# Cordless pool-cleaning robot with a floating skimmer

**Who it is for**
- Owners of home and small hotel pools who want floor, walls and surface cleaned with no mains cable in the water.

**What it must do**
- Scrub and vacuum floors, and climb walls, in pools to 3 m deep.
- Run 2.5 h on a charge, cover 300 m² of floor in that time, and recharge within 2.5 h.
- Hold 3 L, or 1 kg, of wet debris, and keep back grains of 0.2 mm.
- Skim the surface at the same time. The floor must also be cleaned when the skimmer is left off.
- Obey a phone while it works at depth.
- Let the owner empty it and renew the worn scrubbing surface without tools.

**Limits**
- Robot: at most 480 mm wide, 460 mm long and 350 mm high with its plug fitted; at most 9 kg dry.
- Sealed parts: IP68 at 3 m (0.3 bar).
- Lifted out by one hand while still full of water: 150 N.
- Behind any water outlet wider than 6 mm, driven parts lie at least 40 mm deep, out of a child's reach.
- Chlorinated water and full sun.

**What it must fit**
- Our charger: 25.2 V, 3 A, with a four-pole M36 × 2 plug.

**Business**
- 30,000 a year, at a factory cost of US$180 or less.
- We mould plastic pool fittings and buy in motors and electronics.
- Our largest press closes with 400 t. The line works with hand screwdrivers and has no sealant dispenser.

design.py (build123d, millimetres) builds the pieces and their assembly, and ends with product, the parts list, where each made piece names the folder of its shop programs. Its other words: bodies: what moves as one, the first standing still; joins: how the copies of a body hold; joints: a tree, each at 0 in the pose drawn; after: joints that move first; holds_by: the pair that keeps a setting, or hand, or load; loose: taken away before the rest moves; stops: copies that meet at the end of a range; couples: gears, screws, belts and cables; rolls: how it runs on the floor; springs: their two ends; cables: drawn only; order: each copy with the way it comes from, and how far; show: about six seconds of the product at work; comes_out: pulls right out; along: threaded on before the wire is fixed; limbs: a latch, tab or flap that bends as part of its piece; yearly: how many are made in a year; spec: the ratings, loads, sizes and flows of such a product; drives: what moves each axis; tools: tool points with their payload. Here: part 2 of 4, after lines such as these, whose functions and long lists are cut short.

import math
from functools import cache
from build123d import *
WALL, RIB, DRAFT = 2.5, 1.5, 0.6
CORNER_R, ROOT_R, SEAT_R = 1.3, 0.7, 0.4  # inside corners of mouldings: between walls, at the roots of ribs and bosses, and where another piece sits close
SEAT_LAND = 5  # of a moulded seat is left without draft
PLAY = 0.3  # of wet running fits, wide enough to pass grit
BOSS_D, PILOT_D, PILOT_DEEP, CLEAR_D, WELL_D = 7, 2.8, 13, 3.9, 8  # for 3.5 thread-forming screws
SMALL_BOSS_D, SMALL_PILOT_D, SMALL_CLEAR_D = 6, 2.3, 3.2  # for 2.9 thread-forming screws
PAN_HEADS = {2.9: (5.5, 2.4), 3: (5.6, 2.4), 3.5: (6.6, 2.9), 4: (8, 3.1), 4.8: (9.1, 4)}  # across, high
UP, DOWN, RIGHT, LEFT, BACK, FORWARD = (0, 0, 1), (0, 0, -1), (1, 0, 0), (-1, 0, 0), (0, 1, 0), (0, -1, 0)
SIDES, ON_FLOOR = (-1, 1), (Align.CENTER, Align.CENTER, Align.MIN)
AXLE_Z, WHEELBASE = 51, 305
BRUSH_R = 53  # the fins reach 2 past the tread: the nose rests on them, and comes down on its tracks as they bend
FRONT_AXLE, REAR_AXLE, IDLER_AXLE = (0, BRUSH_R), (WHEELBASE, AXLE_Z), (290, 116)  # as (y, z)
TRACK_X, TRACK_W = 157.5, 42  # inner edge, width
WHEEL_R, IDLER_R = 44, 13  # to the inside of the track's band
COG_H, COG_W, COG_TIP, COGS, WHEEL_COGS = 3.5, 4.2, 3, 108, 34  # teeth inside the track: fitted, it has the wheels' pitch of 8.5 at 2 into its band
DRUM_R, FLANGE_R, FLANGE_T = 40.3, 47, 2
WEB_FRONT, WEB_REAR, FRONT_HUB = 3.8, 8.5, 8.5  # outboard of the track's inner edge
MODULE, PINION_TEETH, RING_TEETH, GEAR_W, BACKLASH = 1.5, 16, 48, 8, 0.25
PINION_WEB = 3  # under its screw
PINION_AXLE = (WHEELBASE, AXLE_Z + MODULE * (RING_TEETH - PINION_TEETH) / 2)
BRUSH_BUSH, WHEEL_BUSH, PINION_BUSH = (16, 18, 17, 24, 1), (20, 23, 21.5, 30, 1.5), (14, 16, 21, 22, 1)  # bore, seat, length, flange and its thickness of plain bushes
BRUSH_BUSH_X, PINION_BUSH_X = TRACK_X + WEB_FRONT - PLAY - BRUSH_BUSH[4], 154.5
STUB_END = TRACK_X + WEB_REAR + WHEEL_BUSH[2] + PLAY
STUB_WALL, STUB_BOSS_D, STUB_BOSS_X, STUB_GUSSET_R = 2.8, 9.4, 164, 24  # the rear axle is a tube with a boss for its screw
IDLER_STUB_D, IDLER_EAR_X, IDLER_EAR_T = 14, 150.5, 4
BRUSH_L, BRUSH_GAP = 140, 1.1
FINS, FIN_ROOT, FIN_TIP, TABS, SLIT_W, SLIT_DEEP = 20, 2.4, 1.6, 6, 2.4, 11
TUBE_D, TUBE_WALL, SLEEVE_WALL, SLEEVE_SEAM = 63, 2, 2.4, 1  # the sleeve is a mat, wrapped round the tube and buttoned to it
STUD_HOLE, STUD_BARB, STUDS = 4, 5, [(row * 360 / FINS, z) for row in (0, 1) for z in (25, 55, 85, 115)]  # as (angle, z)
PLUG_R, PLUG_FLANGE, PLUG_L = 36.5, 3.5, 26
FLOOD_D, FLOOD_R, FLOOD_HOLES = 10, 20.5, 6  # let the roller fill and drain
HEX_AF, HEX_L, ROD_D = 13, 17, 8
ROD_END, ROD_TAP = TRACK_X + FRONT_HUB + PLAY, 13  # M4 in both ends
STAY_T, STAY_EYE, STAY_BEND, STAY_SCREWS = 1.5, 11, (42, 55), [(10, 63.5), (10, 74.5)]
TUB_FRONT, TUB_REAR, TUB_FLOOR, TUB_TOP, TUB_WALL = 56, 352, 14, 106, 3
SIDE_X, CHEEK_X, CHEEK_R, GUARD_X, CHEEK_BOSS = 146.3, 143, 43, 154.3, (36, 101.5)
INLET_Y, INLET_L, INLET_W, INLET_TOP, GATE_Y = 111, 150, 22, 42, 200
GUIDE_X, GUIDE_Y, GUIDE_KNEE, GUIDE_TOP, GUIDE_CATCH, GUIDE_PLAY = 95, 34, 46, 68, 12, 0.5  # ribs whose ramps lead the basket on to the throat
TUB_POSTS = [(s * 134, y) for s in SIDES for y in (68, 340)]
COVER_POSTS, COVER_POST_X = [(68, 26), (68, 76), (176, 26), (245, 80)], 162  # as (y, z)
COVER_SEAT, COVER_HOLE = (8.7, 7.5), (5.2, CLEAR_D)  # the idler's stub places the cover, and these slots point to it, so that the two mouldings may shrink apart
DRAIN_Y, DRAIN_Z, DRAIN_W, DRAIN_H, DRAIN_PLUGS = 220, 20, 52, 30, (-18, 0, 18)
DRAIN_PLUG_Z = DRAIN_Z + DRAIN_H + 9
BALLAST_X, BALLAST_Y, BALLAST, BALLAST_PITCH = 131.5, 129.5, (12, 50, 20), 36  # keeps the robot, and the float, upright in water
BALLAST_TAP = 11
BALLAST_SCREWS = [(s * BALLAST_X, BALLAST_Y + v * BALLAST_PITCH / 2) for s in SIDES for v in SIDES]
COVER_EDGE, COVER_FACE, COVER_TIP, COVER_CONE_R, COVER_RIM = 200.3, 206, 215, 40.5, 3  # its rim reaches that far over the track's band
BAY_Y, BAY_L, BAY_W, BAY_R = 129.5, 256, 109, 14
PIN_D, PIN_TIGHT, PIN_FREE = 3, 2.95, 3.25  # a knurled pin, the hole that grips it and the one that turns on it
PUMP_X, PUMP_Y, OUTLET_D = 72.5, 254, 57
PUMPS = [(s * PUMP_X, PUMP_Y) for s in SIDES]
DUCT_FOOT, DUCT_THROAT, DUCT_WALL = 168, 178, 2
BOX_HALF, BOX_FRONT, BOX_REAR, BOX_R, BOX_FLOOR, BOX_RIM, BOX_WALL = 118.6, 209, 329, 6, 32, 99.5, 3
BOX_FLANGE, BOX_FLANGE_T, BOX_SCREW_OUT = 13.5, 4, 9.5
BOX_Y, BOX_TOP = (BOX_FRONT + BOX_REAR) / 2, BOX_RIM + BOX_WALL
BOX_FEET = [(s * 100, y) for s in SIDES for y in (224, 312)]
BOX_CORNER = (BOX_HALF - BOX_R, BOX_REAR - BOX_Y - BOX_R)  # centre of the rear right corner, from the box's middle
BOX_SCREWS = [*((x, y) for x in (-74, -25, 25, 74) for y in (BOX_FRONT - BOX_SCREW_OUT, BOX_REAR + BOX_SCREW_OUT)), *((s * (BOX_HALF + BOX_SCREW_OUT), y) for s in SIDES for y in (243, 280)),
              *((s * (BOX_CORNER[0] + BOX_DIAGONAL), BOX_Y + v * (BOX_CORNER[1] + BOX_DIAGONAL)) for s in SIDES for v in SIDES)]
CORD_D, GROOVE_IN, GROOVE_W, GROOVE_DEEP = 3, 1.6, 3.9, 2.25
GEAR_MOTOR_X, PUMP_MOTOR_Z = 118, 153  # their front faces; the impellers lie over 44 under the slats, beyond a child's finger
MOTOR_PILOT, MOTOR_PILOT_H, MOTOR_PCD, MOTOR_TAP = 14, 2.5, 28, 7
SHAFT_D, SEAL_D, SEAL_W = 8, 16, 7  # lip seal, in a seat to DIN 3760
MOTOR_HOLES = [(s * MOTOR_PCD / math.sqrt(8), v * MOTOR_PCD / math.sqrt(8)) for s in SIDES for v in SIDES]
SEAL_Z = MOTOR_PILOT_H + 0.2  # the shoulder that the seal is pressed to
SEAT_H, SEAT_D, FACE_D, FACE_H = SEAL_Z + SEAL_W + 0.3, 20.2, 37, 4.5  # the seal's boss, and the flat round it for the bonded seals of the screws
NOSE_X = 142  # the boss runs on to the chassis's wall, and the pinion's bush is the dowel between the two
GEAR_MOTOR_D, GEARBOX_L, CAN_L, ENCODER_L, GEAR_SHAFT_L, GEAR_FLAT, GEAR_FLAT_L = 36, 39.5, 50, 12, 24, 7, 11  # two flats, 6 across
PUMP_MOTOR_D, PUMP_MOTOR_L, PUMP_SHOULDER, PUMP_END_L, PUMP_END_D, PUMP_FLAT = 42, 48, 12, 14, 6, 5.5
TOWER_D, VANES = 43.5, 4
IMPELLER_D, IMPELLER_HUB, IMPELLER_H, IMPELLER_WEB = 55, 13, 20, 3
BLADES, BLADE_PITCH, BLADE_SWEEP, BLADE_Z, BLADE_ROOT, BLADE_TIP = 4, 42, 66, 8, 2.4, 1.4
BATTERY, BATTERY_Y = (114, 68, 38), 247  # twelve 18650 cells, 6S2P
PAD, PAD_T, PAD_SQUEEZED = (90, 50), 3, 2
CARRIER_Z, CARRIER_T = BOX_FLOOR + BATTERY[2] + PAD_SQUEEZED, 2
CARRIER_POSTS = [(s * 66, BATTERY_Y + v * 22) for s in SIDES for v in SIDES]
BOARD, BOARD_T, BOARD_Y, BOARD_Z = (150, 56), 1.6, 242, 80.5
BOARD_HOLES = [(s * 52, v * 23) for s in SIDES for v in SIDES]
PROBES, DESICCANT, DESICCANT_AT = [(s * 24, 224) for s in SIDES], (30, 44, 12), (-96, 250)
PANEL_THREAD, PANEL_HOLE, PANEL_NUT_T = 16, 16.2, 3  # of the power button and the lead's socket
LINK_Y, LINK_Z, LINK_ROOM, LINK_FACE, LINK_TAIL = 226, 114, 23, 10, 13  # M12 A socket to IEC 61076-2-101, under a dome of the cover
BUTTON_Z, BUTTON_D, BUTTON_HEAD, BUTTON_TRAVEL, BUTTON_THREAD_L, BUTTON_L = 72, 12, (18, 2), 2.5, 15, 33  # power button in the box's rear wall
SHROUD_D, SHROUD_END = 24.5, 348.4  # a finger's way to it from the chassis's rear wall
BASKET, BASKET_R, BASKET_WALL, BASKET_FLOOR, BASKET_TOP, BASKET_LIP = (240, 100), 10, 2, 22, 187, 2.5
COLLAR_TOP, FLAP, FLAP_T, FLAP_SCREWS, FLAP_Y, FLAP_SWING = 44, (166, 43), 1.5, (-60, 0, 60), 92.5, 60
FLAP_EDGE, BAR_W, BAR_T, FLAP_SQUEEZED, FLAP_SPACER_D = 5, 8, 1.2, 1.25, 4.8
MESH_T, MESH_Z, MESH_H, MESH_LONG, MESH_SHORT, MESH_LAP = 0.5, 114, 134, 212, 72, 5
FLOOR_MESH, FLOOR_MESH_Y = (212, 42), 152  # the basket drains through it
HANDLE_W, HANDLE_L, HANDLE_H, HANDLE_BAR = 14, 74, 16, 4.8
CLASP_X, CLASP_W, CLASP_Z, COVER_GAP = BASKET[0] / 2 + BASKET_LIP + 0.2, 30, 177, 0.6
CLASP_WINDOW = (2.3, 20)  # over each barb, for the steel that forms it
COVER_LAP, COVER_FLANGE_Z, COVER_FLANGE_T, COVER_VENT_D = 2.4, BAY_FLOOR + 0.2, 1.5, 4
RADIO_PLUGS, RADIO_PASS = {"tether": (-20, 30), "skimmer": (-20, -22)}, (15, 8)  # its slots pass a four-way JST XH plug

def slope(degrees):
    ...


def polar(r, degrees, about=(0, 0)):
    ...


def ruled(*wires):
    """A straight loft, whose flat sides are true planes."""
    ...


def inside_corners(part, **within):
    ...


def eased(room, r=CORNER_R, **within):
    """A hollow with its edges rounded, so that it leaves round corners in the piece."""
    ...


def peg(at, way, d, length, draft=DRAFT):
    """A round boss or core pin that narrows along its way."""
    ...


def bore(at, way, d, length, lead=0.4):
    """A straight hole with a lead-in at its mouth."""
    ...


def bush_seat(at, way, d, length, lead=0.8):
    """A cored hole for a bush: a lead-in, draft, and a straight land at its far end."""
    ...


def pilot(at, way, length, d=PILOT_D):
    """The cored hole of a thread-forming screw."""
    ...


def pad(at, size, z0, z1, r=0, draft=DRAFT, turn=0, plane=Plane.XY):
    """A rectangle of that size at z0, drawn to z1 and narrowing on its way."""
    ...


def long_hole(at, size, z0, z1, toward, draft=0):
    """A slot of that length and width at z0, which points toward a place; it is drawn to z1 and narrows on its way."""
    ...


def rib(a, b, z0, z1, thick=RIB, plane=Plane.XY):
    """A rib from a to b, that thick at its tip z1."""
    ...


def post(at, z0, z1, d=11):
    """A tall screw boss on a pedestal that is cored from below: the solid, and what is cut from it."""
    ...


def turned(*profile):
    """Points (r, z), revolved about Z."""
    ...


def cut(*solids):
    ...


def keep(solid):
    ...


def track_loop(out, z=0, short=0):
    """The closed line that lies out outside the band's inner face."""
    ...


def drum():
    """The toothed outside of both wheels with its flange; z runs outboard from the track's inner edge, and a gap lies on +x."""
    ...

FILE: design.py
def wheel_rooms(web):
    inner = 2 * (DRUM_R - WALL) - 0.6
    return eased(peg((0, 0, web), DOWN, inner, web + 4, -DRAFT), z=web), eased(peg((0, 0, web + WALL), UP, inner - 0.6, TRACK_W, -DRAFT), z=web + WALL)


def gear_outline(teeth, low, high, thicker):
    """Involute teeth of 20 degrees from radius low to high, one of them on +x."""
    pitch = MODULE * teeth / 2
    base = pitch * math.cos(math.radians(20))
    roll = lambda r: (lambda a: math.tan(a) - a)(math.acos(min(base / r, 1)))
    half = lambda r: math.degrees((math.pi * MODULE / 2 + thicker) / (2 * pitch) + roll(pitch) - roll(r))
    start, edges = max(base, low), []
    for k in range(teeth):
        turn = k * 360 / teeth
        at = lambda r, side, more=0: polar(r, turn + more + side * half(r))
        for side in SIDES:
            edges.append(Edge.make_three_point_arc(at(start, side), at((start + high) / 2, side), at(high, side)))
            if start > low:
                edges.append(Edge.make_line(at(low, side), at(start, side)))
        edges.append(Edge.make_three_point_arc(at(high, -1), polar(high, turn), at(high, 1)))
        edges.append(Edge.make_three_point_arc(at(low, 1), polar(low, turn + 180 / teeth), at(low, -1, 360 / teeth)))
    return Face(Wire(edges))


def hexagon(af, z):
    return Wire.make_polygon([(*polar(af / math.sqrt(3), a), z) for a in range(0, 360, 60)])


def make_drive_wheel():
    pitch, hub_end = MODULE * RING_TEETH / 2, STUB_END - PLAY - WHEEL_BUSH[4] - TRACK_X
    root = pitch + 1.25 * MODULE
    with BuildPart() as wheel:
        add(drum())
        cut(wheel_rooms(WEB_REAR)[1], peg((0, 0, WEB_REAR), DOWN, 2 * root, WEB_REAR + FLANGE_T + 1, -DRAFT))
        with BuildSketch(Plane.XY.offset(WEB_REAR - GEAR_W)):
            Circle(root + 1)
            add(gear_outline(RING_TEETH, pitch - 0.7 * MODULE, root + 0.3, BACKLASH / 2), mode=Mode.SUBTRACT)
        extrude(amount=GEAR_W + 1)
        add(peg((0, 0, WEB_REAR + 1), UP, WHEEL_BUSH[1] + 6, hub_end - WEB_REAR - 1))
        fillet(inside_corners(wheel.part, z=WEB_REAR + WALL), CORNER_R)
        add([rib(polar(WHEEL_BUSH[1] / 2 + 1.5, a), polar(DRUM_R - 1.6, a), WEB_REAR + 1, hub_end - 1.5) for a in range(0, 360, 45)])
        cut(*(bush_seat((0, 0, z), way, WHEEL_BUSH[1], (hub_end - WEB_REAR) / 2) for z, way in ((WEB_REAR, UP), (hub_end, DOWN))))
    return wheel.part


def make_front_wheel():
    shoulder = BRUSH_GAP + BRUSH_L + PLAY - TRACK_X
    with BuildPart() as wheel:
        add(drum())
        cut(*wheel_rooms(WEB_FRONT))
        add(peg((0, 0, WEB_FRONT), DOWN, BRUSH_BUSH[0] - 0.2, WEB_FRONT - shoulder, 0.52))  # journal
        add(ruled(hexagon(HEX_AF, shoulder), hexagon(HEX_AF - 2 * (HEX_L - 1) * slope(DRAFT), shoulder - HEX_L + 1), hexagon(HEX_AF - 1.6, shoulder - HEX_L)))
        add(peg((0, 0, WEB_FRONT + 1), UP, 15, FRONT_HUB - WEB_FRONT - 1))
        add([rib(polar(11, a), polar(DRUM_R - 1.6, a), WEB_FRONT + 1, 22) for a in range(0, 360, 45)])
        cut(peg((0, 0, shoulder - HEX_L - 1), UP, ROD_D + 0.2, FRONT_HUB - shoulder + HEX_L + 2, -0.52))
    return wheel.part


def make_idler():
    r, foot = IDLER_R - COG_H, IDLER_EAR_X + IDLER_EAR_T + PLAY - TRACK_X
    lean = (TRACK_W - foot) * slope(0.52)
    with BuildPart() as idler:
        with BuildSketch(Plane.XZ):
            bore_r = (IDLER_STUB_D + PLAY) / 2
            Polygon((bore_r + 0.5, foot), (IDLER_R + 2.5, foot), (IDLER_R + 2.47, -PLAY), (r, -PLAY), (r - lean, TRACK_W - 1), (r - lean - 0.8, TRACK_W), (bore_r - lean, TRACK_W), (bore_r, foot + 0.5), align=None)
        revolve(axis=Axis.Z)
    return idler.part


def flatted(d, flat, z0, z1, grow=0, flats=1):
    """A shaft's end with a flat toward +x, or toward both +x and -x; at z0 it is larger by grow on each side."""
    def section(z, more):
        r, x = d / 2 + more, flat - d / 2 + more
        a, b, c, e = [(u * x, v * math.sqrt(r * r - x * x), z) for u, v in ((1, 1), (-1, 1), (-1, -1), (1, -1))]
        arc, line = Edge.make_three_point_arc, Edge.make_line
        return Wire([arc(a, (0, r, z), b), line(b, c), arc(c, (0, -r, z), e), line(e, a)] if flats == 2 else [arc(e, (-r, 0, z), a), line(a, e)])
    return ruled(section(z0, grow), section(z1, 0)) if grow else Solid.extrude(Face(section(z0, 0)), (0, 0, z1 - z0))


def shaft_socket(d, flat, z0, z1, flats=1):
    """The moulded seat of such an end: a lead-in, draft, and a straight land at its floor."""
    land, sizes = z1 - SEAT_LAND, (d + 0.05, flat + 0.05)
    return [flatted(*sizes, land, z1, 0, flats), flatted(*sizes, z0, land, (land - z0) * slope(DRAFT), flats), peg((0, 0, z0), UP, d + 1, 0.6, 45)]


def make_pinion():
    """z runs outboard from the end of the motor's shaft."""
    pitch, teeth_z = MODULE * PINION_TEETH / 2, TRACK_X + WEB_REAR - GEAR_W - 1 - GEAR_MOTOR_X - GEAR_SHAFT_L
    with BuildPart() as pinion:
        with BuildSketch(Plane.XY.offset(teeth_z)):
            add(gear_outline(PINION_TEETH, pitch - 1.25 * MODULE, pitch + MODULE, -BACKLASH / 2))
        extrude(amount=GEAR_W)
        add(peg((0, 0, teeth_z), DOWN, PINION_BUSH[0] - PLAY, teeth_z + GEAR_FLAT_L - 0.5, 0.52))
        chamfer(pinion.edges().group_by(Axis.Z)[0], 0.4)
        cut(*shaft_socket(SHAFT_D, GEAR_FLAT, 0.5 - GEAR_FLAT_L, 0, 2), peg((0, 0, -1), UP, 4.4, 5, 0))
        cut(peg((0, 0, PINION_WEB), UP, 8.6, 25, -DRAFT), peg((0, 0, teeth_z + WALL), UP, 14.5, GEAR_W, -1))
    return pinion.part


def cover_body(t=0):
    with BuildPart() as body:
        add(ruled(track_loop(COVER_RIM - t, COVER_EDGE - t), track_loop(COVER_RIM - 0.04 - t, COVER_EDGE + 3 - t / 2), track_loop(COVER_RIM - 4 - t / 2, COVER_FACE - t)))
        add([Solid.make_cone(COVER_CONE_R, 2, COVER_TIP - COVER_FACE, Plane((*at, COVER_FACE - t))) for at in (FRONT_AXLE, REAR_AXLE)])
    return body.part


def make_right_cover():
    """x is the robot's y, y its z, and z runs outboard."""
    with BuildPart() as cover:
        add(cover_body())
        cut(cover_body(WALL))
        add([peg((*at, COVER_POST_X - 1.5), UP, WELL_D + 3.6, COVER_FACE - COVER_POST_X, -DRAFT) for at in COVER_POSTS])
        add(peg((*IDLER_AXLE, COVER_FACE - 1), DOWN, IDLER_STUB_D + 4.4, COVER_FACE - 1 - TRACK_X - TRACK_W - PLAY))  # carries the idler's stub
        cut(bore((*IDLER_AXLE, TRACK_X + TRACK_W + PLAY), UP, IDLER_STUB_D - 0.7, COVER_FACE - WALL - TRACK_X - TRACK_W - PLAY))
        cut(*(peg((*at, COVER_POST_X + WALL), UP, WELL_D, 50, -DRAFT) for at in COVER_POSTS))
        cut(*(long_hole(at, COVER_SEAT, COVER_POST_X, COVER_POST_X - 2, IDLER_AXLE, -15) for at in COVER_POSTS))  # their flare leads the posts in
        cut(*(long_hole(at, COVER_HOLE, COVER_POST_X - 1, COVER_POST_X + 4, IDLER_AXLE) for at in COVER_POSTS))
    return cover.part


def make_left_cover():
    with BuildPart() as cover:
        add(make_right_cover())
        mirror(about=Plane.XY, mode=Mode.REPLACE)
    return cover.part


# ---------------------------------------------------------------- brush
def make_brush_sleeve():
    inner, pitch = TUBE_D / 2, BRUSH_L / TABS
    neck, barb = STUD_HOLE / 2 - 0.1, STUD_BARB / 2
    stud = turned((0, -1), (neck, -1), (neck, TUBE_WALL + 0.1), (barb, TUBE_WALL + 0.1), (barb, TUBE_WALL + 0.7), (1.2, TUBE_WALL + 2.5), (0, TUBE_WALL + 2.5))
    with BuildPart() as sleeve:
        with BuildSketch(Plane.XY.offset(PLUG_FLANGE)):
            Circle(inner + SLEEVE_WALL)
            Circle(inner, mode=Mode.SUBTRACT)
            with PolarLocations(inner, 1, 180 / FINS):  # the seam, between two fins
                Rectangle(4 * SLEEVE_WALL, SLEEVE_SEAM, mode=Mode.SUBTRACT)
        extrude(amount=BRUSH_L - 2 * PLUG_FLANGE)
        with BuildSketch():
            with PolarLocations(0, FINS):
                Polygon((inner + 1.5, -FIN_ROOT / 2), (BRUSH_R, -FIN_TIP / 2), (BRUSH_R, FIN_TIP / 2), (inner + 1.5, FIN_ROOT / 2), align=None)
        extrude(amount=BRUSH_L)
        slits = [Rot(0, 0, row * 360 / FINS) * Pos(BRUSH_R, 0, (k + row % 2 / 2) * pitch) for row in range(FINS) for k in range(1 - row % 2, TABS)]
        with Locations(*slits):
            Box(2 * SLIT_DEEP, 2 * FIN_ROOT, SLIT_W, mode=Mode.SUBTRACT)
        add([Plane((*polar(inner, a), z), z_dir=polar(-1, a)) * stud for a, z in STUDS])
    return sleeve.part


def make_brush_tube():
    with BuildPart() as tube:
        with BuildSketch():
            Circle(TUBE_D / 2)
            Circle(TUBE_D / 2 - TUBE_WALL, mode=Mode.SUBTRACT)
        extrude(amount=BRUSH_L - 2 * PLUG_FLANGE)
        cut(*(peg((*polar(TUBE_D / 2, a), z - PLUG_FLANGE), polar(-1, a), STUD_HOLE, TUBE_WALL + 1, 0) for a, z in STUDS))
    return tube.part


def make_brush_plug():
    """z runs into the tube. The notches in its flange drive the sleeve's fins."""
    spigot = TUBE_D / 2 - TUBE_WALL - 0.05  # cemented in
    with BuildPart() as plug:
        with BuildSketch(Plane.XZ):
            Polygon((0, 0), (PLUG_R - 0.8, 0), (PLUG_R, 0.8), (PLUG_R, PLUG_FLANGE), (spigot, PLUG_FLANGE), (spigot - 0.13, 16), (spigot - 0.8, 17), (spigot - 2.1, 17), (spigot - 2.4, WALL), (0, WALL), align=None)
        revolve(axis=Axis.Z)
        add(ruled(hexagon(HEX_AF + 5.4, 1), hexagon(HEX_AF + 5, HEX_L + 2.5)))
        fillet(inside_corners(plug.part, z=WALL), CORNER_R)
        add(peg((0, 0, HEX_L + 2), UP, ROD_D + 5, PLUG_L - HEX_L - 2))
        add([rib(polar(9, a), polar(spigot - 1.4, a), 1, 15) for a in range(0, 360, 360 // FLOOD_HOLES)])
        cut(ruled(hexagon(HEX_AF + 1, 0), hexagon(HEX_AF + 0.2, 0.5), hexagon(HEX_AF + 0.2 - 2 * HEX_L * slope(DRAFT), HEX_L + 0.3)))
        cut(peg((0, 0, HEX_L), UP, ROD_D + 0.2, PLUG_L, -DRAFT))
        with Locations((0, 0, WALL)), PolarLocations(FLOOD_R, FLOOD_HOLES, 180 / FLOOD_HOLES):
            Hole(FLOOD_D / 2, WALL)
        cut(*(pad(polar(TUBE_D / 2 + 6.5, a), (10, FIN_ROOT), PLUG_FLANGE + 0.5, -0.5, draft=-DRAFT, turn=a) for a in (k * 360 / FINS for k in range(FINS))))
    return plug.part


def make_brush_axle():
    with BuildPart() as axle:
        Cylinder(ROD_D / 2, 2 * ROD_END)
        chamfer(axle.edges().filter_by(GeomType.CIRCLE), 0.8)
        with Locations(*(Plane((0, 0, s * ROD_END), z_dir=(0, 0, s)) for s in SIDES)):
            Hole(2, ROD_TAP)  # M4
            Hole(1.65, ROD_TAP + 3)
    return axle.part


def stay_blade():
    """Corners (y, z, radius) of the centre stay's blade, from the bend round the axle and back; its heel bears on the chassis's front wall."""
    (front, rear), top, low = STAY_BEND, FRONT_AXLE[1] + STAY_EYE, FRONT_AXLE[1] - STAY_EYE
    heel = [(round(TUB_FRONT + (TUB_TOP - z) * slope(DRAFT) - 0.03, 2), z, 3) for z in (top, low)]
    return [(front, TUB_FLOOR + 6, 3), (-STAY_EYE, low + 4, 9), (-STAY_EYE, top, 9), *heel, (rear, TUB_FLOOR + 17, 6)]


def stay_foot():
    """Corners (x, y, radius) of its foot, from the bend round the screws and back."""
    (front, rear), (x, y) = STAY_BEND, STAY_SCREWS[-1]
    return [(x - 5, rear, 1.5), (x - 5, y + 6, 3), (x + 14, y + 6, 3), (x + 14, front, 3)]


def rounded(first, corners, last):
    """A face from first round corners with their radii to last."""
    with BuildSketch() as plan:
        Polygon(first, *(c[:2] for c in corners), last, align=None)
        for x, y, r in corners:
            fillet(plan.vertices().sort_by_distance((x, y))[0], r)
    return plan.sketch.face()


def make_centre_stay():
    (front, rear), half = STAY_BEND, STAY_T / 2
    knee = (half + STAY_T, TUB_FLOOR + STAY_T)  # centre of the bend in (x, z)
    with BuildPart() as stay:
        extrude(Plane.YZ.offset(-half) * rounded((front, knee[1]), stay_blade(), (rear, knee[1])), STAY_T, RIGHT)
        extrude(Plane.XY.offset(TUB_FLOOR) * rounded((knee[0], rear), stay_foot(), (knee[0], front)), STAY_T, DOWN)
        with BuildSketch(Plane.XZ.offset(-rear)):
            with Locations(knee):
                Circle(2 * STAY_T)
                Circle(STAY_T, mode=Mode.SUBTRACT)
                Rectangle(5, 5, align=Align.MAX, mode=Mode.INTERSECT)
        extrude(amount=rear - front)
        cut(peg((-1, *FRONT_AXLE), RIGHT, ROD_D + 0.15, 2, 0), *(peg((*at, TUB_FLOOR), DOWN, SMALL_CLEAR_D, 2, 0) for at in STAY_SCREWS))
    return stay.part


# ---------------------------------------------------------------- chassis
def cheek_side():
    """All that lies outboard of the right cheek's inner face, which leans for its draft."""
    lean = slope(0.55)
    with BuildPart() as side:
        with BuildSketch(Plane.XZ):
            Polygon((CHEEK_X + (TUB_TOP + 60) * lean, -60), (300, -60), (300, TUB_TOP), (CHEEK_X, TUB_TOP), align=None)
        extrude(amount=500, both=True)
    return side.part


def tub_room():
    floor = TUB_FLOOR + TUB_WALL
    return eased(pad((0, (TUB_FRONT + TUB_REAR) / 2), (2 * (SIDE_X - WALL), TUB_REAR - TUB_FRONT - 2 * WALL), TUB_TOP, floor, 3, 0.55), z=floor)


def stub_ribs():
    """Ribs from the rear axle to the guard's rim, on all sides but the pinion's. They rise as gussets to the wheel's web, which bears on them."""
    root, thrust, low, rim = WHEEL_BUSH[0] / 2 - 1.5, TRACK_X + WEB_REAR - PLAY, GUARD_X - 0.5, CHEEK_R - 1.2
    under = Plane((0, *REAR_AXLE), z_dir=RIGHT) * turned((0, SIDE_X - 2), (60, SIDE_X - 2), (60, low), (STUB_GUSSET_R, low), (WHEEL_BUSH[1] / 2 + 3, thrust), (0, thrust))
    return [rib(polar(root, a, REAR_AXLE), polar(rim / abs(math.sin(math.radians(a))) if a in (135, 225) else rim, a, REAR_AXLE), SIDE_X - 1, thrust + 1, 1.6, Plane.YZ) & under for a in range(135, 450, 45)]


def side_frame():
    """The right side of the chassis with all that it carries."""
    side, span = Plane.YZ, math.dist(FRONT_AXLE, REAR_AXLE)
    mid = Location((WHEELBASE / 2, (BRUSH_R + AXLE_Z) / 2), math.degrees(math.atan2(AXLE_Z - BRUSH_R, WHEELBASE)))  # between the axles
    stub = lambda at, x, d, end, draft=DRAFT: peg((x, *at), RIGHT, d, end - x, draft)
    with BuildPart() as frame:
        with BuildSketch(side.offset(CHEEK_X - 1)):
            with Locations(mid):
                SlotCenterToCenter(span, 2 * CHEEK_R)
            Polygon((18, AXLE_Z + CHEEK_R - 1), (TUB_FRONT + 1, AXLE_Z + CHEEK_R - 1), (TUB_FRONT + 1, TUB_TOP), (34, TUB_TOP), align=None)
        extrude(amount=SIDE_X - CHEEK_X + 1)
        keep(cheek_side())
        with BuildSketch(side.offset(SIDE_X)):  # guard between brush and track
            with Locations(mid):
                SlotCenterToCenter(span, 2 * CHEEK_R)
        extrude(amount=GUARD_X - SIDE_X, taper=1)
        with BuildSketch(side.offset(GUARD_X)):
            with Locations(mid):
                SlotCenterToCenter(span, 2 * (CHEEK_R - WALL + 0.2))
        extrude(amount=SIDE_X - GUARD_X, taper=1, mode=Mode.SUBTRACT)
        add(stub(CHEEK_BOSS, SIDE_X - 1, BOSS_D, GUARD_X - 2))
        add(stub(FRONT_AXLE, SIDE_X - 1, BRUSH_BUSH[1] + 6, BRUSH_BUSH_X))
        add([rib(polar(11, a, FRONT_AXLE), polar(CHEEK_R - 1.5 if 90 <= a <= 270 else 50, a, FRONT_AXLE), SIDE_X - 1, GUARD_X - 0.5, plane=side) for a in range(0, 360, 45)])
        add(stub(PINION_AXLE, SIDE_X - 1, PINION_BUSH[1] + 5.4, PINION_BUSH_X))
        add(stub(REAR_AXLE, SIDE_X - 1, WHEEL_BUSH[0] + 0.2, STUB_END, 0.52))
        add(stub_ribs())
        cut(peg((STUB_END, *REAR_AXLE), LEFT, WHEEL_BUSH[0] - 2 * STUB_WALL, STUB_END - SIDE_X, 0.52))
        add(peg((STUB_BOSS_X, *REAR_AXLE), LEFT, STUB_BOSS_D, STUB_BOSS_X - SIDE_X + 1, -DRAFT))
        add([stub(at, SIDE_X - 1, BOSS_D + 0.3, COVER_POST_X) for at in COVER_POSTS])
        ear_y, ear_end = IDLER_AXLE[0], IDLER_EAR_X + IDLER_EAR_T
        add(pad((ear_y, TUB_TOP - WALL / 2 - 0.1), (36, WALL + 0.2), SIDE_X - 1, ear_end, draft=0, plane=side))
        add([rib((ear_y + v, AXLE_Z + CHEEK_R - 1), (ear_y + v, TUB_TOP - 1), SIDE_X - 1, ear_end - 0.5, 2, side) for v in (-13, 0, 13)])
        with BuildSketch(side.offset(IDLER_EAR_X)):
            with Locations(IDLER_AXLE):
                Circle(10)
            Polygon((ear_y - 18, TUB_TOP), (ear_y + 18, TUB_TOP), polar(10, 35, IDLER_AXLE), polar(10, 145, IDLER_AXLE), align=None)
        extrude(amount=IDLER_EAR_T)
        cut(pad((0, ear_y), (2 * IDLER_EAR_X, 80), TUB_TOP, TUB_TOP + 25, draft=-DRAFT))
        add(stub(IDLER_AXLE, ear_end, IDLER_STUB_D, COVER_FACE - WALL - 0.5, 0.52))
        cut(peg((ear_end - 1.5, *IDLER_AXLE), RIGHT, IDLER_STUB_D - 6, 60, -DRAFT))
    return frame.part


def side_holes():
    """What the right slide cores through the wall and into its bosses."""
    through = lambda at, x, d: bore((x, *at), LEFT, d, x - CHEEK_X + 1)
    windows = [pad((DRAIN_Y + v * DRAIN_W / 4, DRAIN_Z + DRAIN_H / 2), (DRAIN_W / 2 - 4, DRAIN_H), SIDE_X + 1, CHEEK_X - 1, 3, 1, plane=Plane.YZ) for v in SIDES]
    plugs = [peg((SIDE_X + 1, DRAIN_Y + v, DRAIN_PLUG_Z), LEFT, 4, 6, 0) for v in DRAIN_PLUGS]
    pilots = [pilot((COVER_POST_X, *at), LEFT, COVER_POST_X - SIDE_X) for at in COVER_POSTS]
    return [through(FRONT_AXLE, BRUSH_BUSH_X, BRUSH_BUSH[1]), through(PINION_AXLE, PINION_BUSH_X, PINION_BUSH[1]), *windows, *plugs, *pilots,
            pilot((STUB_BOSS_X, *REAR_AXLE), LEFT, STUB_BOSS_X - SIDE_X, 3.9), pilot((GUARD_X - 2, *CHEEK_BOSS), LEFT, GUARD_X - 2 - SIDE_X)]


def basket_guides():
    """Two ribs on each side of the basket's foot, each with a ramp at its top."""
    half = [side / 2 - (BASKET_TOP - GUIDE_KNEE) * slope(DRAFT) + GUIDE_PLAY for side in BASKET]
    ribs = [*(((s * half[0], BAY_Y + v * GUIDE_Y), (s * (SIDE_X - 1), BAY_Y + v * GUIDE_Y)) for s in SIDES for v in SIDES),
            *(((s * GUIDE_X, BAY_Y + v * half[1]), (s * GUIDE_X, end)) for s in SIDES for v, end in ((-1, TUB_FRONT + 2), (1, BOX_FRONT - 10)))]
    mouth = [2 * (v + GUIDE_KNEE * slope(DRAFT) / 2) for v in half]
    funnel = pad((0, BAY_Y), mouth, GUIDE_KNEE, GUIDE_TOP + 1, draft=-math.degrees(math.atan2(GUIDE_CATCH, GUIDE_TOP - GUIDE_KNEE)))
    return [rib(a, b, TUB_FLOOR + TUB_WALL - 1, GUIDE_TOP, 1.3) - funnel for a, b in ribs]

def make_chassis():
    floor, skid = TUB_FLOOR + TUB_WALL, AXLE_Z - CHEEK_R
    with BuildPart() as chassis:
        with BuildSketch(Plane.YZ):
            lean = (TUB_TOP - TUB_FLOOR) * slope(DRAFT)
            Polygon((TUB_FRONT + lean, TUB_FLOOR), (TUB_REAR - lean, TUB_FLOOR), (TUB_REAR, TUB_TOP), (TUB_FRONT, TUB_TOP), align=None)
        extrude(amount=SIDE_X, both=True)
        right = side_frame()
        add([right, right.mirror(Plane.YZ)])
        fillet(inside_corners(chassis.part, x=SIDE_X), ROOT_R)
        fillet(inside_corners(chassis.part, x=(CHEEK_X, CHEEK_X + 1)), CORNER_R)
        cut(tub_room())
        holes = side_holes()
        cut(*holes, *(hole.mirror(Plane.YZ) for hole in holes))
        posts = [post(at, TUB_FLOOR, TUB_TOP, 10.6) for at in TUB_POSTS]
        add([s for solid, _ in posts for s in solid])
        add([rib((x + math.copysign(4.5, x), y), (math.copysign(SIDE_X - 1.5, x), y), floor - 1, TUB_TOP - PILOT_DEEP - 1, 1.1) for x, y in TUB_POSTS])
        add(pad((0, INLET_Y), (INLET_L + 2 * WALL, INLET_W + 2 * WALL), floor - 1, INLET_TOP, 7, 1))  # throat
        add([rib((s * 95, 84), (s * 95, 175), floor - 1, BASKET_FLOOR, 2) for s in SIDES])  # the basket stands on these
        add(basket_guides())
        add([peg((*at, floor - 1), UP, BOSS_D + 5.4, 4) for at in BOX_FEET])
        add([peg((*at, floor - 1), UP, SMALL_BOSS_D, 8.5) for at in STAY_SCREWS])
        add([rib((-110, y), (110, y), TUB_FLOOR + 1, skid, 2) for y in (INLET_Y + 24, GATE_Y, 335)])  # stiffen the floor and steer the water to the inlet
        add([rib((s * 108, a + 9), (s * 108, b - 9), TUB_FLOOR + 1, skid, 2) for s in SIDES for a, b in ((INLET_Y + 24, GATE_Y), (GATE_Y, 335))])  # air leaves by their ends
        add(rib((0, INLET_Y + 24), (0, 335), TUB_FLOOR + 1, skid, 2))
        add(peg((0, GATE_Y, TUB_FLOOR + 1), DOWN, 4.4, TUB_FLOOR + 1 - skid, 1))
        fillet(inside_corners(chassis.part, x=(0, CHEEK_X), y=(TUB_FRONT + WALL, TUB_REAR - WALL), z=(TUB_FLOOR, floor + CORNER_R)), ROOT_R)
        cut(pad((0, INLET_Y), (INLET_L + 0.2, INLET_W + 0.2), TUB_FLOOR - 1, INLET_TOP + 1, 5, 1))
        cut(*(s for _, cores in posts for s in cores))
        cut(*(bore((*at, floor + 3), DOWN, BOSS_D + 1.1, 3) for at in BOX_FEET), *(peg((*at, floor + 1), DOWN, CLEAR_D + 0.7, 5, 0) for at in BOX_FEET))  # wide, so that the pinions' bushes place the box
        cut(peg((0, TUB_REAR + 1, BUTTON_Z), FORWARD, SHROUD_D, WALL + 2, 0))
        cut(*(pilot((*at, TUB_FLOOR), UP, 9, SMALL_PILOT_D) for at in STAY_SCREWS))
        cut(*(peg((*at, floor + 1), DOWN, 4.5, 5, 0) for at in BALLAST_SCREWS))
    return chassis.part


def make_drain_flap():
    """It hangs on the outside of the wall; x is the robot's y, y its z from the plugs, and z runs outboard."""
    wall, high = 3, DRAIN_PLUG_Z - DRAIN_Z + 10
    with BuildPart() as flap:
        with BuildSketch():
            with Locations((0, 6 - high / 2)):
                RectangleRounded(DRAIN_W + 6, high, 4)
        extrude(amount=FLAP_T)
        add([Pos(v, 0) * turned((0, 0), (2, 0), (2, -wall), (2.7, -wall), (2.7, -wall - 0.6), (1.2, -wall - 4), (1.1, -wall - 9), (0, -wall - 9)) for v in DRAIN_PLUGS])
    return flap.part


def make_ballast():
    with BuildPart() as bar:
        Box(*BALLAST, align=ON_FLOOR)
        with Locations(Plane.XY.reverse()), GridLocations(0, BALLAST_PITCH, 1, 2):
            Hole(2, BALLAST_TAP)  # M4
            Hole(1.65, BALLAST_TAP + 3)
    return bar.part


# ---------------------------------------------------------------- motor unit
def box_prism(out, z0, z1, draft=DRAFT):
    """The box's outline, that far outside its inner wall at z0."""
    return pad((0, BOX_Y), (2 * (BOX_HALF + out), BOX_REAR - BOX_FRONT + 2 * out), z0, z1, BOX_R + out, draft)


def motor_seat(place, high=SEAT_H):
    """The flat for a motor's four screws, and the boss, that high, for its pilot and lip seal: the solids, and what is cut from them."""
    solids = [peg((0, 0, FACE_H), DOWN, FACE_D, FACE_H - 1.5, -DRAFT), peg((0, 0, FACE_H), UP, SEAT_D, high - FACE_H, 0.52)]
    holes = [bore((0, 0, high), DOWN, SEAL_D, high - SEAL_Z, 0.4), peg((0, 0, SEAL_Z), DOWN, MOTOR_PILOT + 0.1, SEAL_Z + 1, 0), *(peg((*at, FACE_H), DOWN, 3.3, FACE_H + 1, 0) for at in MOTOR_HOLES)]
    return [place * s for s in solids], [place * s for s in holes]


def nose_gussets(place):
    """They brace a gear motor's long boss, between its screws."""
    high = NOSE_X - GEAR_MOTOR_X - 3
    cone = turned((0, FACE_H - 1), (FACE_D / 2 - 0.5, FACE_H - 1), (FACE_D / 2 - 0.5, FACE_H + 1), (SEAT_D / 2 - 1, high), (0, high))
    return [place * (rib(polar(SEAL_D / 2 + 1, a), polar(FACE_D / 2, a), FACE_H - 1, high) & cone) for a in range(0, 360, 90)]


def button_place():
    """On the outside of the box's rear wall, which leans for its draft."""
    return Plane((0, BOX_REAR + BOX_WALL - (BOX_RIM - BUTTON_Z) * slope(DRAFT), BUTTON_Z), x_dir=RIGHT, z_dir=(0, 1, -slope(DRAFT))).location


def gear_motor_place(side):
    return Plane((side * GEAR_MOTOR_X, *PINION_AXLE), x_dir=(0, -1, 0), z_dir=(side, 0, 0)).location


def box_room():
    """The inside of the box, with two lands for the face of each gear motor."""
    lands = [pad((s * (GEAR_MOTOR_X + 1), PINION_AXLE[0] + v), (2, 7), PINION_AXLE[1] + 14, PINION_AXLE[1] - 16, draft=0) for s in SIDES for v, _ in MOTOR_HOLES[::2]]
    feet = [pad((s * (GEAR_MOTOR_X + 1), PINION_AXLE[0] + v), (2, 7), PINION_AXLE[1] - 16, BOX_FLOOR - 1, draft=-DRAFT) for s in SIDES for v, _ in MOTOR_HOLES[::2]]
    return eased(box_prism(0, BOX_RIM, BOX_FLOOR), z=BOX_FLOOR) - lands - feet


def make_motor_box():
    under, flange = BOX_FLOOR - BOX_WALL, BOX_RIM - BOX_FLANGE_T
    seats = [motor_seat(gear_motor_place(s), NOSE_X - GEAR_MOTOR_X) for s in SIDES]
    posts = [post(at, under, CARRIER_Z, 10.6) for at in CARRIER_POSTS]
    inside = lambda x, y: (max(-BOX_CORNER[0], min(x, BOX_CORNER[0])), max(BOX_Y - BOX_CORNER[1], min(y, BOX_Y + BOX_CORNER[1])))
    shroud = (0, SHROUD_END, BUTTON_Z), FORWARD
    with BuildPart() as box:
        add(peg(*shroud, SHROUD_D + 4, SHROUD_END - BOX_REAR, -DRAFT))
        cut(peg(*shroud, SHROUD_D, SHROUD_END - BOX_REAR))
        add([box_prism(BOX_WALL, BOX_RIM, under), box_prism(BOX_FLANGE, BOX_RIM, flange, 1)])
        fillet(inside_corners(box.part), CORNER_R)
        add([peg((*at, flange + 1), DOWN, BOSS_D, 10.5) for at in BOX_SCREWS] + [rib(inside(*at), at, flange + 1, flange - 7) for at in BOX_SCREWS])
        add([peg((*at, TUB_FLOOR + TUB_WALL), UP, BOSS_D, under - TUB_FLOOR - TUB_WALL + 1, -DRAFT) for at in BOX_FEET])
        add([rib((x, BOX_FRONT), (x, BOX_REAR), under + 1, under - 8) for x in (-88, -44, 0, 44, 88)] + [rib((-BOX_HALF, BOX_Y + 16), (BOX_HALF, BOX_Y + 16), under + 1, under - 8)])  # carry the water's pressure
        fillet(inside_corners(box.part, z=under), ROOT_R)
        add([s for solids, _ in seats for s in solids] + [gusset for s in SIDES for gusset in nose_gussets(gear_motor_place(s))])
        groove = box_prism(GROOVE_IN + GROOVE_W, BOX_RIM, BOX_RIM - GROOVE_DEEP, 1) - box_prism(GROOVE_IN, BOX_RIM + 1, BOX_RIM - 3, -1)
        cut(box_room(), eased(groove, SEAT_R, z=BOX_RIM - GROOVE_DEEP))
        add([s for solids, _ in posts for s in solids])
        x, y = BATTERY[0] / 2 + 1.4, BATTERY[1] / 2 + 1.2  # a nest for the battery
        add([rib((s * x, BATTERY_Y - 10), (s * x, BATTERY_Y + 10), BOX_FLOOR - 1, BOX_FLOOR + 9) for s in SIDES] + [rib((-40, BATTERY_Y + y), (40, BATTERY_Y + y), BOX_FLOOR - 1, BOX_FLOOR + 9)])
        add([rib((v, BOX_FRONT - 1), (v, BATTERY_Y - y + 0.9), BOX_FLOOR - 1, BOX_FLOOR + 9) for v in (-36, 36)])
        fillet(inside_corners(box.part, z=BOX_FLOOR), ROOT_R)
        cut(*(s for _, holes in seats + posts for s in holes), peg((0, BOX_REAR - 1, BUTTON_Z), BACK, PANEL_HOLE, BOX_WALL + 1, 0))
        cut(*(pilot((*at, BOX_RIM), DOWN, 11.5) for at in BOX_SCREWS), *(pilot((*at, TUB_FLOOR + TUB_WALL), UP, 12) for at in BOX_FEET))
    return box.part


def tower(place, length):
    """The can round a pump motor, that long behind its face: the solid, and its room."""
    return place * peg((0, 0, BOX_WALL), DOWN, TOWER_D + 2 * WALL, length + BOX_WALL - 1, -DRAFT), place * eased(peg((0, 0, 0), DOWN, TOWER_D, length + 1, -DRAFT), 1, z=0)


def make_box_cover():
    places = [Pos(*at, PUMP_MOTOR_Z) for at in PUMPS]
    towers, seats = [tower(p, PUMP_MOTOR_Z - BOX_RIM) for p in places], [motor_seat(p) for p in places]
    clasp = OUTLET_D / 2 + DUCT_WALL + 0.2
    with BuildPart() as cover:
        add([box_prism(BOX_FLANGE, BOX_RIM, BOX_TOP, 1), box_prism(-0.3, BOX_RIM, BOX_RIM - 6, 3) - box_prism(-2.5, BOX_RIM + 1, BOX_RIM - 7, -1)])  # the lip keeps it flat between its screws
        fillet(inside_corners(cover.part, x=(0, BOX_HALF - 2), y=(BOX_FRONT + 2, BOX_REAR - 2)), CORNER_R)
        fillet(inside_corners(cover.part), SEAT_R)
        add([solid for solid, _ in towers] + [s for solids, _ in seats for s in solids])
        add(peg((0, LINK_Y, LINK_Z + BOX_WALL), DOWN, LINK_ROOM + 2 * WALL, LINK_Z + BOX_WALL - BOX_TOP + 1, -DRAFT))  # a dome for the lead's socket
        fillet(inside_corners(cover.part, z=BOX_TOP), CORNER_R)
        for at in PUMPS:  # vanes that take the swirl out of the inflow and centre the duct
            vanes = [rib(polar(TOWER_D / 2 + 1, a, at), polar(clasp + 4, a, at), BOX_TOP - 1, DUCT_FOOT + 6, 1.3) for a in range(45, 360, 360 // VANES)]
            add([vane - Pos(*at) * turned((0, PUMP_MOTOR_Z + 1), (TOWER_D / 2 + 1.5, PUMP_MOTOR_Z + 1), (clasp - 3, DUCT_FOOT - 0.5), (clasp, DUCT_FOOT - 0.5), (clasp + 0.2, DUCT_FOOT + 4), (clasp + 1.6, DUCT_FOOT + 7), (0, DUCT_FOOT + 7)) for vane in vanes])
        add([rib((x, BOX_FRONT), (x, BOX_REAR - 13), BOX_TOP - 1, BOX_TOP + 12) for x in (-34, 34)] + [rib((-BOX_HALF + 4, BOX_REAR - 20), (BOX_HALF - 4, BOX_REAR - 20), BOX_TOP - 1, BOX_TOP + 12)])
        add([rib((-PUMP_X + TOWER_D / 2 + 1, PUMP_Y), (PUMP_X - TOWER_D / 2 - 1, PUMP_Y), BOX_TOP - 1, BOX_TOP + 12)])
        fillet(inside_corners(cover.part, z=BOX_TOP), ROOT_R)
        cut(*(room for _, room in towers), *(s for _, holes in seats for s in holes), eased(peg((0, LINK_Y, LINK_Z), DOWN, LINK_ROOM, LINK_Z - BOX_RIM + 1, -DRAFT), z=LINK_Z), peg((0, LINK_Y, LINK_Z), UP, PANEL_HOLE, BOX_WALL, 0))
        cut(*(peg((*at, BOX_TOP), DOWN, d, BOX_WALL, 0) for at, d in [*((at, CLEAR_D) for at in BOX_SCREWS), *((at, 3.2) for at in PROBES)]))
    return cover.part


def make_box_seal():
    """z = 0 is the floor of its groove."""
    out = GROOVE_IN + GROOVE_W / 2
    with BuildPart() as seal:
        with BuildSketch(Plane.XY.offset(CORD_D / 2), mode=Mode.PRIVATE) as groove:
            RectangleRounded(2 * (BOX_HALF + out), BOX_REAR - BOX_FRONT + 2 * out, BOX_R + out)
        path = groove.sketch.face().outer_wire()
        with BuildSketch(Plane(path @ 0, z_dir=path % 0)):
            Circle(CORD_D / 2)
        sweep(path=path)
    return seal.part


def make_battery_carrier():
    """z = 0 is its underside, over the middle of the battery."""
    standoffs = [(x, BOARD_Y - BATTERY_Y + y) for x, y in BOARD_HOLES]
    ears = [(x, y - BATTERY_Y) for x, y in CARRIER_POSTS]
    with BuildPart() as carrier:
        with BuildSketch():
            RectangleRounded(BATTERY[0] + 4, BATTERY[1], 4)
            with Locations(*((0, y) for _, y in ears[:2])):
                RectangleRounded(2 * ears[-1][0] + 12, 14, 4)
            with Locations(*ears):
                Circle(CLEAR_D / 2, mode=Mode.SUBTRACT)
        extrude(amount=CARRIER_T)
        add([peg((*at, BOARD_Z - CARRIER_Z), DOWN, SMALL_BOSS_D, BOARD_Z - CARRIER_Z - 1, -DRAFT) for at in standoffs])
        add([rib((-48, y), (48, y), 1, CARRIER_T + 2.5) for y in (-12, 10)])
        cut(*(pilot((*at, BOARD_Z - CARRIER_Z), DOWN, BOARD_Z - CARRIER_Z, SMALL_PILOT_D) for at in standoffs))
    return carrier.part


def make_battery_pad():
    with BuildPart() as foam:
        with BuildSketch():
            RectangleRounded(*PAD, 3)
        extrude(amount=PAD_T)
    return foam.part


def bare_board(size, holes, passes=()):
    with BuildPart() as board:
        with BuildSketch():
            RectangleRounded(*size, 3)
            with Locations(*holes):
                Circle(SMALL_CLEAR_D / 2, mode=Mode.SUBTRACT)
            for at in passes:
                with Locations(at):
                    SlotOverall(*RADIO_PASS, mode=Mode.SUBTRACT)
        extrude(amount=BOARD_T)
    return board.part


def make_main_board():
    return bare_board(BOARD, BOARD_HOLES)


def blade_section(angle):
    z, r0, r1 = BLADE_Z + BLADE_PITCH * angle / 360, IMPELLER_HUB / 2 - 1, IMPELLER_D / 2
    return Wire.make_polygon([(*polar(r, -angle), z + h) for r, h in ((r0, -BLADE_ROOT / 2), (r1, -BLADE_TIP / 2), (r1, BLADE_TIP / 2), (r0, BLADE_ROOT / 2))])


def make_impeller():
    """z = 0 sits on the shaft's shoulder. Turning anticlockwise, it throws the water along +z."""
    blade = Solid.make_loft([blade_section(BLADE_SWEEP * k / 5) for k in range(6)])
    with BuildPart() as impeller:
        add(turned((0, 0), (IMPELLER_HUB / 2 - 0.15, 0), (IMPELLER_HUB / 2, BLADE_Z + BLADE_ROOT / 2), (IMPELLER_HUB / 2, BLADE_Z + 6.5), (IMPELLER_HUB / 2 - 0.1, IMPELLER_H - 2), (IMPELLER_HUB / 2 - 1.5, IMPELLER_H), (0, IMPELLER_H)))
        with PolarLocations(0, BLADES):
            add(blade)
        cut(*shaft_socket(PUMP_END_D, PUMP_FLAT, 0, PUMP_END_L))
        cut(peg((0, 0, PUMP_END_L), UP, 3.3, IMPELLER_WEB, 0), peg((0, 0, PUMP_END_L + IMPELLER_WEB), UP, 6.4, 5, -2))
    return impeller.part


# ---------------------------------------------------------------- filter basket
def basket_prism(out, z0, z1, draft=DRAFT):
    return pad((0, BAY_Y), (BASKET[0] + 2 * out, BASKET[1] + 2 * out), z0, z1, BASKET_R + out, draft)


def basket_room():
    return basket_prism(-BASKET_WALL, BASKET_TOP, BASKET_FLOOR + BASKET_WALL)


def basket_walls():
    """The middle of each mesh on the inside of the walls, with z pointing in: front, rear, left, right."""
    inset = BASKET_WALL + (BASKET_TOP - MESH_Z) * slope(DRAFT)
    return [Plane((x * (BASKET[0] / 2 - inset), BAY_Y + y * (BASKET[1] / 2 - inset), MESH_Z), x_dir=(y, -x, 0), z_dir=(-x, -y, slope(DRAFT))) for x, y in ((0, -1), (0, 1), (-1, 0), (1, 0))]


def panes(plane, size, columns, rows, deep, bar=6):
    """The windows behind a mesh of that size, from its face to that depth."""
    w, h = ((side - 2 * MESH_LAP + bar) / n for side, n in zip(size, (columns, rows)))
    return [pad(((i - (columns - 1) / 2) * w, (k - (rows - 1) / 2) * h), (w - bar, h - bar), 0, -deep, 3, -1, plane=plane) for i in range(columns) for k in range(rows)]


def basket_windows(deep):
    return [panes(wall, (wide, MESH_H), n, 2, deep) for wall, wide, n in zip(basket_walls(), (MESH_LONG, MESH_LONG, MESH_SHORT, MESH_SHORT), (4, 4, 1, 1))]


def basket_floor():
    return Plane((0, FLOOR_MESH_Y, BASKET_FLOOR + BASKET_WALL))


def make_basket():
    throat = (INLET_L + 2 * WALL + 1.2, INLET_W + 2 * WALL + 1.2)
    with BuildPart() as basket:
        add([basket_prism(0, BASKET_TOP, BASKET_FLOOR), basket_prism(BASKET_LIP, BASKET_TOP, BASKET_TOP - WALL, 1)])
        cut(basket_room(), *(pane for wall in basket_windows(4) for pane in wall), *panes(basket_floor(), FLOOR_MESH, 4, 1, BASKET_WALL))
        add(pad((0, INLET_Y), [v + 2 * BASKET_WALL for v in throat], BASKET_FLOOR + 1, COLLAR_TOP, 9))  # collar over the chassis's throat
        add([peg((x, FLAP_Y, COLLAR_TOP), DOWN, SMALL_BOSS_D, COLLAR_TOP - BASKET_FLOOR - 1, -DRAFT) for x in FLAP_SCREWS])
        add([rib((x, FLAP_Y - FLAP_EDGE), (x, FLAP_Y + 3.2), BASKET_FLOOR + 1, COLLAR_TOP) for x in (-70, -30, 30, 70)])  # carry the flap's edge
        add([peg((x, FLAP_Y, COLLAR_TOP), UP, FLAP_SPACER_D, FLAP_SQUEEZED) for x in FLAP_SCREWS])  # the flap's bar is screwed down on these
        add([rib((s * (BASKET[0] / 2 - 1), BAY_Y + y), (s * (CLASP_X - 0.25), BAY_Y + y), BASKET_TOP - 1, CLASP_Z, 1.2) for s in SIDES for y in (-7.5, -2.5, 2.5, 7.5)])  # the cover's clasps catch under these
        cut(pad((0, INLET_Y), throat, BASKET_FLOOR, INLET_TOP, 7.5), pad((0, INLET_Y), [v + 2.8 for v in throat], BASKET_FLOOR, BASKET_FLOOR + 2.6, 8.9, 30))
        cut(pad((0, INLET_Y), (INLET_L, INLET_W), INLET_TOP, COLLAR_TOP, 5))  # the ledge round it lies on the throat
        cut(*(pilot((x, FLAP_Y, COLLAR_TOP + FLAP_SQUEEZED), DOWN, 10, SMALL_PILOT_D) for x in FLAP_SCREWS), *(peg((x, FLAP_Y, BASKET_FLOOR), UP, 3, COLLAR_TOP - BASKET_FLOOR - 10.5) for x in FLAP_SCREWS))
    return basket.part


def mesh(size):
    with BuildPart() as cloth:
        with BuildSketch():
            RectangleRounded(*size, 3)
        extrude(amount=MESH_T)
    return cloth.part


def make_long_mesh():
    return mesh((MESH_LONG, MESH_H))


def make_short_mesh():
    return mesh((MESH_SHORT, MESH_H))


def make_floor_mesh():
    return mesh(FLOOR_MESH)


def flap_strip(wide, edge, thick, hole):
    """The flap or its bar: the screws lie on y = 0, that far from its edge."""
    with BuildPart() as strip:
        with BuildSketch():
            with Locations((0, wide / 2 - edge)):
                RectangleRounded(FLAP[0], wide, 2)
            with Locations(*((x, 0) for x in FLAP_SCREWS)):
                Circle(hole / 2, mode=Mode.SUBTRACT)
        extrude(amount=thick)
    return strip.part


def make_inlet_flap():
    return flap_strip(FLAP[1], FLAP_EDGE, FLAP_T, FLAP_SPACER_D)


def make_flap_bar():
    return flap_strip(BAR_W, BAR_W / 2, BAR_T, SMALL_CLEAR_D)


def make_basket_cover():
    """Its rim fills the shell's bay, and its flange laps the floor round it, just clear, so that the basket seats on the throat."""
    top, catch = BASKET_TOP + BASKET_WALL, CLASP_Z - 0.3
    bay = lambda out, z0, z1: pad((0, BAY_Y), (BAY_L + 2 * out, BAY_W + 2 * out), z0, z1, BAY_R + out, 1)
    with BuildPart() as cover:
        add([bay(-COVER_GAP, COVER_FLANGE_Z, BASKET_TOP), bay(COVER_LAP, COVER_FLANGE_Z, COVER_FLANGE_Z + COVER_FLANGE_T)])
        cut(bay(-COVER_GAP - BASKET_WALL, COVER_FLANGE_Z + COVER_FLANGE_T, top), *(peg((s * GUIDE_X, BAY_Y, top), DOWN, COVER_VENT_D, BASKET_WALL, 0) for s in SIDES))  # air leaves by the two holes
        add(basket_prism(-BASKET_WALL - 0.3, BASKET_TOP, BASKET_TOP - 5.8, 2) - basket_prism(-BASKET_WALL - 2.1, BASKET_TOP + 1, BASKET_TOP - 7, -1))
        for s in SIDES:  # clasps
            add(rib((s * (CLASP_X + 0.95), BAY_Y - CLASP_W / 2), (s * (CLASP_X + 0.95), BAY_Y + CLASP_W / 2), BASKET_TOP, catch - 8, 1.5))
            with BuildSketch(Plane.XZ.offset(-BAY_Y)):
                Polygon(*((s * x, z) for x, z in ((CLASP_X + 0.5, catch), (CLASP_X - 1.4, catch), (CLASP_X - 1.4, catch - 0.8), (CLASP_X + 0.5, catch - 4.5))[::s]), align=None)
            extrude(amount=CLASP_W / 2 - 6, both=True)
            cut(pad((s * (CLASP_X - CLASP_WINDOW[0] / 2), BAY_Y), CLASP_WINDOW, BASKET_TOP, top, draft=-2))
        add(pad((0, BAY_Y), (78, HANDLE_L - 14), BASKET_TOP, BASKET_TOP - 16, 14, 8))  # room for the fingers
        cut(pad((0, BAY_Y), (74.4, HANDLE_L - 17.6), top, BASKET_TOP - 14, 12.2, 8))
        cut(*(pad((0, BAY_Y + s * (HANDLE_L / 2 - 0.6)), (HANDLE_W + 0.3, 3.8), top, BASKET_TOP, draft=0) for s in SIDES))
    return cover.part


def make_basket_handle():
    """x is the robot's y, and y its z from the top of the cover. Its barbs face inward, so a pull hooks them deeper."""
    leg, top, under = HANDLE_L / 2, HANDLE_H, -BASKET_WALL - 0.2
    half = [(leg - 6, top - HANDLE_BAR), (leg - 2.4, top - HANDLE_BAR - 3.6), (leg - 2.4, under), (leg - 3.6, under), (leg - 3.6, under - 0.8), (leg - 1.6, -6.5), (leg, -6.5), (leg, 0), (leg + 4, 0), (leg + 4, 1.8), (leg + 0.3, 2.2), (leg + 0.3, top - 4.5), (leg - 4, top)]
    profile = Wire.make_polygon([(x, y, -HANDLE_W / 2) for x, y in [*((-x, y) for x, y in reversed(half)), *half]])
    with BuildPart() as handle:
        add(ruled(profile, Pos(0, 0, HANDLE_W) * profile.offset_2d(-HANDLE_W * slope(DRAFT), Kind.INTERSECTION)))
    return handle.part


# ---------------------------------------------------------------- bought parts
def make_screw(d, length, tapping=False):
    """Pan head with cross recess: ISO 7045, or thread-forming."""
    head, high = PAN_HEADS[d]
    r, point = d / 2, (0.8 * d, 0.1 * d) if tapping else (0.12 * d, 0.38 * d)
    with BuildPart() as screw:
        add(turned((0, -length), (point[1], -length), (r, point[0] - length), (r, 0), (head / 2, 0), (head / 2, high), (0, high)))
        fillet(screw.edges().group_by(Axis.Z)[-1], high / 2)
        with BuildSketch(Plane.XZ, Plane.YZ):
            Polygon((-head / 4, high), (-0.3, high * 0.4), (0.3, high * 0.4), (head / 4, high), align=None)
        extrude(amount=d / 9, both=True, mode=Mode.SUBTRACT)
    return screw.part


def make_washer(hole, outside, thick):
    with BuildPart() as washer:
        with BuildSketch():
            Circle(outside / 2)
            Circle(hole / 2, mode=Mode.SUBTRACT)
        extrude(amount=thick)
    return washer.part


def make_nut(d, across, thick):
    with BuildPart() as nut:
        with BuildSketch():
            RegularPolygon(across / 2, 6, major_radius=False)
            Circle(d / 2, mode=Mode.SUBTRACT)
        extrude(amount=thick)
    return nut.part


def make_pin(length):
    with BuildPart() as pin:
        Cylinder(PIN_D / 2, length, align=ON_FLOOR)
        chamfer(pin.edges().filter_by(GeomType.CIRCLE), 0.3)
    return pin.part


def make_bush(sizes):
    """The flange's underside is z = 0."""
    r, seat, length, flange, thick = sizes[0] / 2, sizes[1] / 2, sizes[2] - sizes[4], sizes[3] / 2, sizes[4]
    with BuildPart() as bush:
        add(turned((r, -length), (seat - 0.45, -length), (seat, 0.8 - length), (seat, 0), (flange, 0), (flange, thick), (r + 0.3, thick), (r, thick - 0.3)))
    return bush.part


def make_lip_seal():
    """The dry side is z = 0. The sprung lip faces the water, and grease lies between it and the second lip."""
    r, seat = SHAFT_D / 2, SEAL_D / 2
    with BuildPart() as seal:
        add(turned((seat - 0.4, 0), (seat, 0.7), (seat, SEAL_W - 0.7), (seat - 0.4, SEAL_W), (seat - 1.2, SEAL_W), (seat - 1.3, 2), (r + 1.8, 2), (r + 1.5, 3), (r + 2.2, 4.4), (r + 2, 6.2), (r + 1.2, 6.6), (r, 5),
                   (r + 1, 2), (r, 0.6), (r, 0.2), (r + 1.2, 0)))
    return seal.part


def motor_case(d, length):
    """A motor's front, z = 0 at its face: pilot, four M3 and the way of its shaft."""
    with BuildPart() as case:
        add(turned((SHAFT_D / 2 + 0.05, -12), (0, -12), (0, -length), (d / 2 - 0.8, -length), (d / 2, 0.8 - length), (d / 2, -0.4), (d / 2 - 0.4, 0), (MOTOR_PILOT / 2 - 0.03, 0),
                   (MOTOR_PILOT / 2 - 0.03, MOTOR_PILOT_H - 0.3), (MOTOR_PILOT / 2 - 0.3, MOTOR_PILOT_H), (SHAFT_D / 2 + 0.05, MOTOR_PILOT_H)))
        with Locations(*MOTOR_HOLES):
            Hole(1.5, MOTOR_TAP)
    return case.part


def make_gear_motor():
    end = -GEARBOX_L - CAN_L
    with BuildPart() as motor:
        add(motor_case(GEAR_MOTOR_D, GEARBOX_L))
        add(turned((0, -GEARBOX_L), (17.9, -GEARBOX_L), (17.9, end + 1), (16.9, end), (15, end), (15, end - ENCODER_L), (0, end - ENCODER_L)))
        with Locations((16, 0, end - ENCODER_L / 2)):
            Box(6, 15, 5)  # six-way plug
    return motor.part


def make_gear_shaft():
    with BuildPart() as shaft:
        add([peg((0, 0, -11.8), UP, SHAFT_D, GEAR_SHAFT_L - GEAR_FLAT_L + 11.3, 0), flatted(SHAFT_D, GEAR_FLAT, GEAR_SHAFT_L - GEAR_FLAT_L - 0.5, GEAR_SHAFT_L, flats=2)])
        chamfer(shaft.edges().group_by(Axis.Z)[-1], 0.4)
        with Locations((0, 0, GEAR_SHAFT_L)):
            Hole(2, 10)  # M4
    return shaft.part


def make_pump_motor():
    with BuildPart() as motor:
        add(motor_case(PUMP_MOTOR_D, PUMP_MOTOR_L))
        with Locations((0, 0, -PUMP_MOTOR_L)):
            Cylinder(7, 3)  # outlet of its three leads
    return motor.part


def make_pump_shaft():
    with BuildPart() as shaft:
        add(turned((0, -11.8), (SHAFT_D / 2, -11.8), (SHAFT_D / 2, PUMP_SHOULDER - 1), (SHAFT_D / 2 - 0.2, PUMP_SHOULDER), (0, PUMP_SHOULDER)))
        add(flatted(PUMP_END_D, PUMP_FLAT, PUMP_SHOULDER, PUMP_SHOULDER + PUMP_END_L))
        chamfer(shaft.edges().group_by(Axis.Z)[-1], 0.3)
        with Locations((0, 0, PUMP_SHOULDER + PUMP_END_L)):
            Hole(1.5, 9)  # M3
    return shaft.part


def soft_block(size):
    with BuildPart() as pack:
        Box(*size, align=ON_FLOOR)
        fillet(pack.edges().filter_by(Axis.X), 4)
    return pack.part


def make_battery():
    return soft_block(BATTERY)


def make_desiccant():
    return soft_block(DESICCANT)
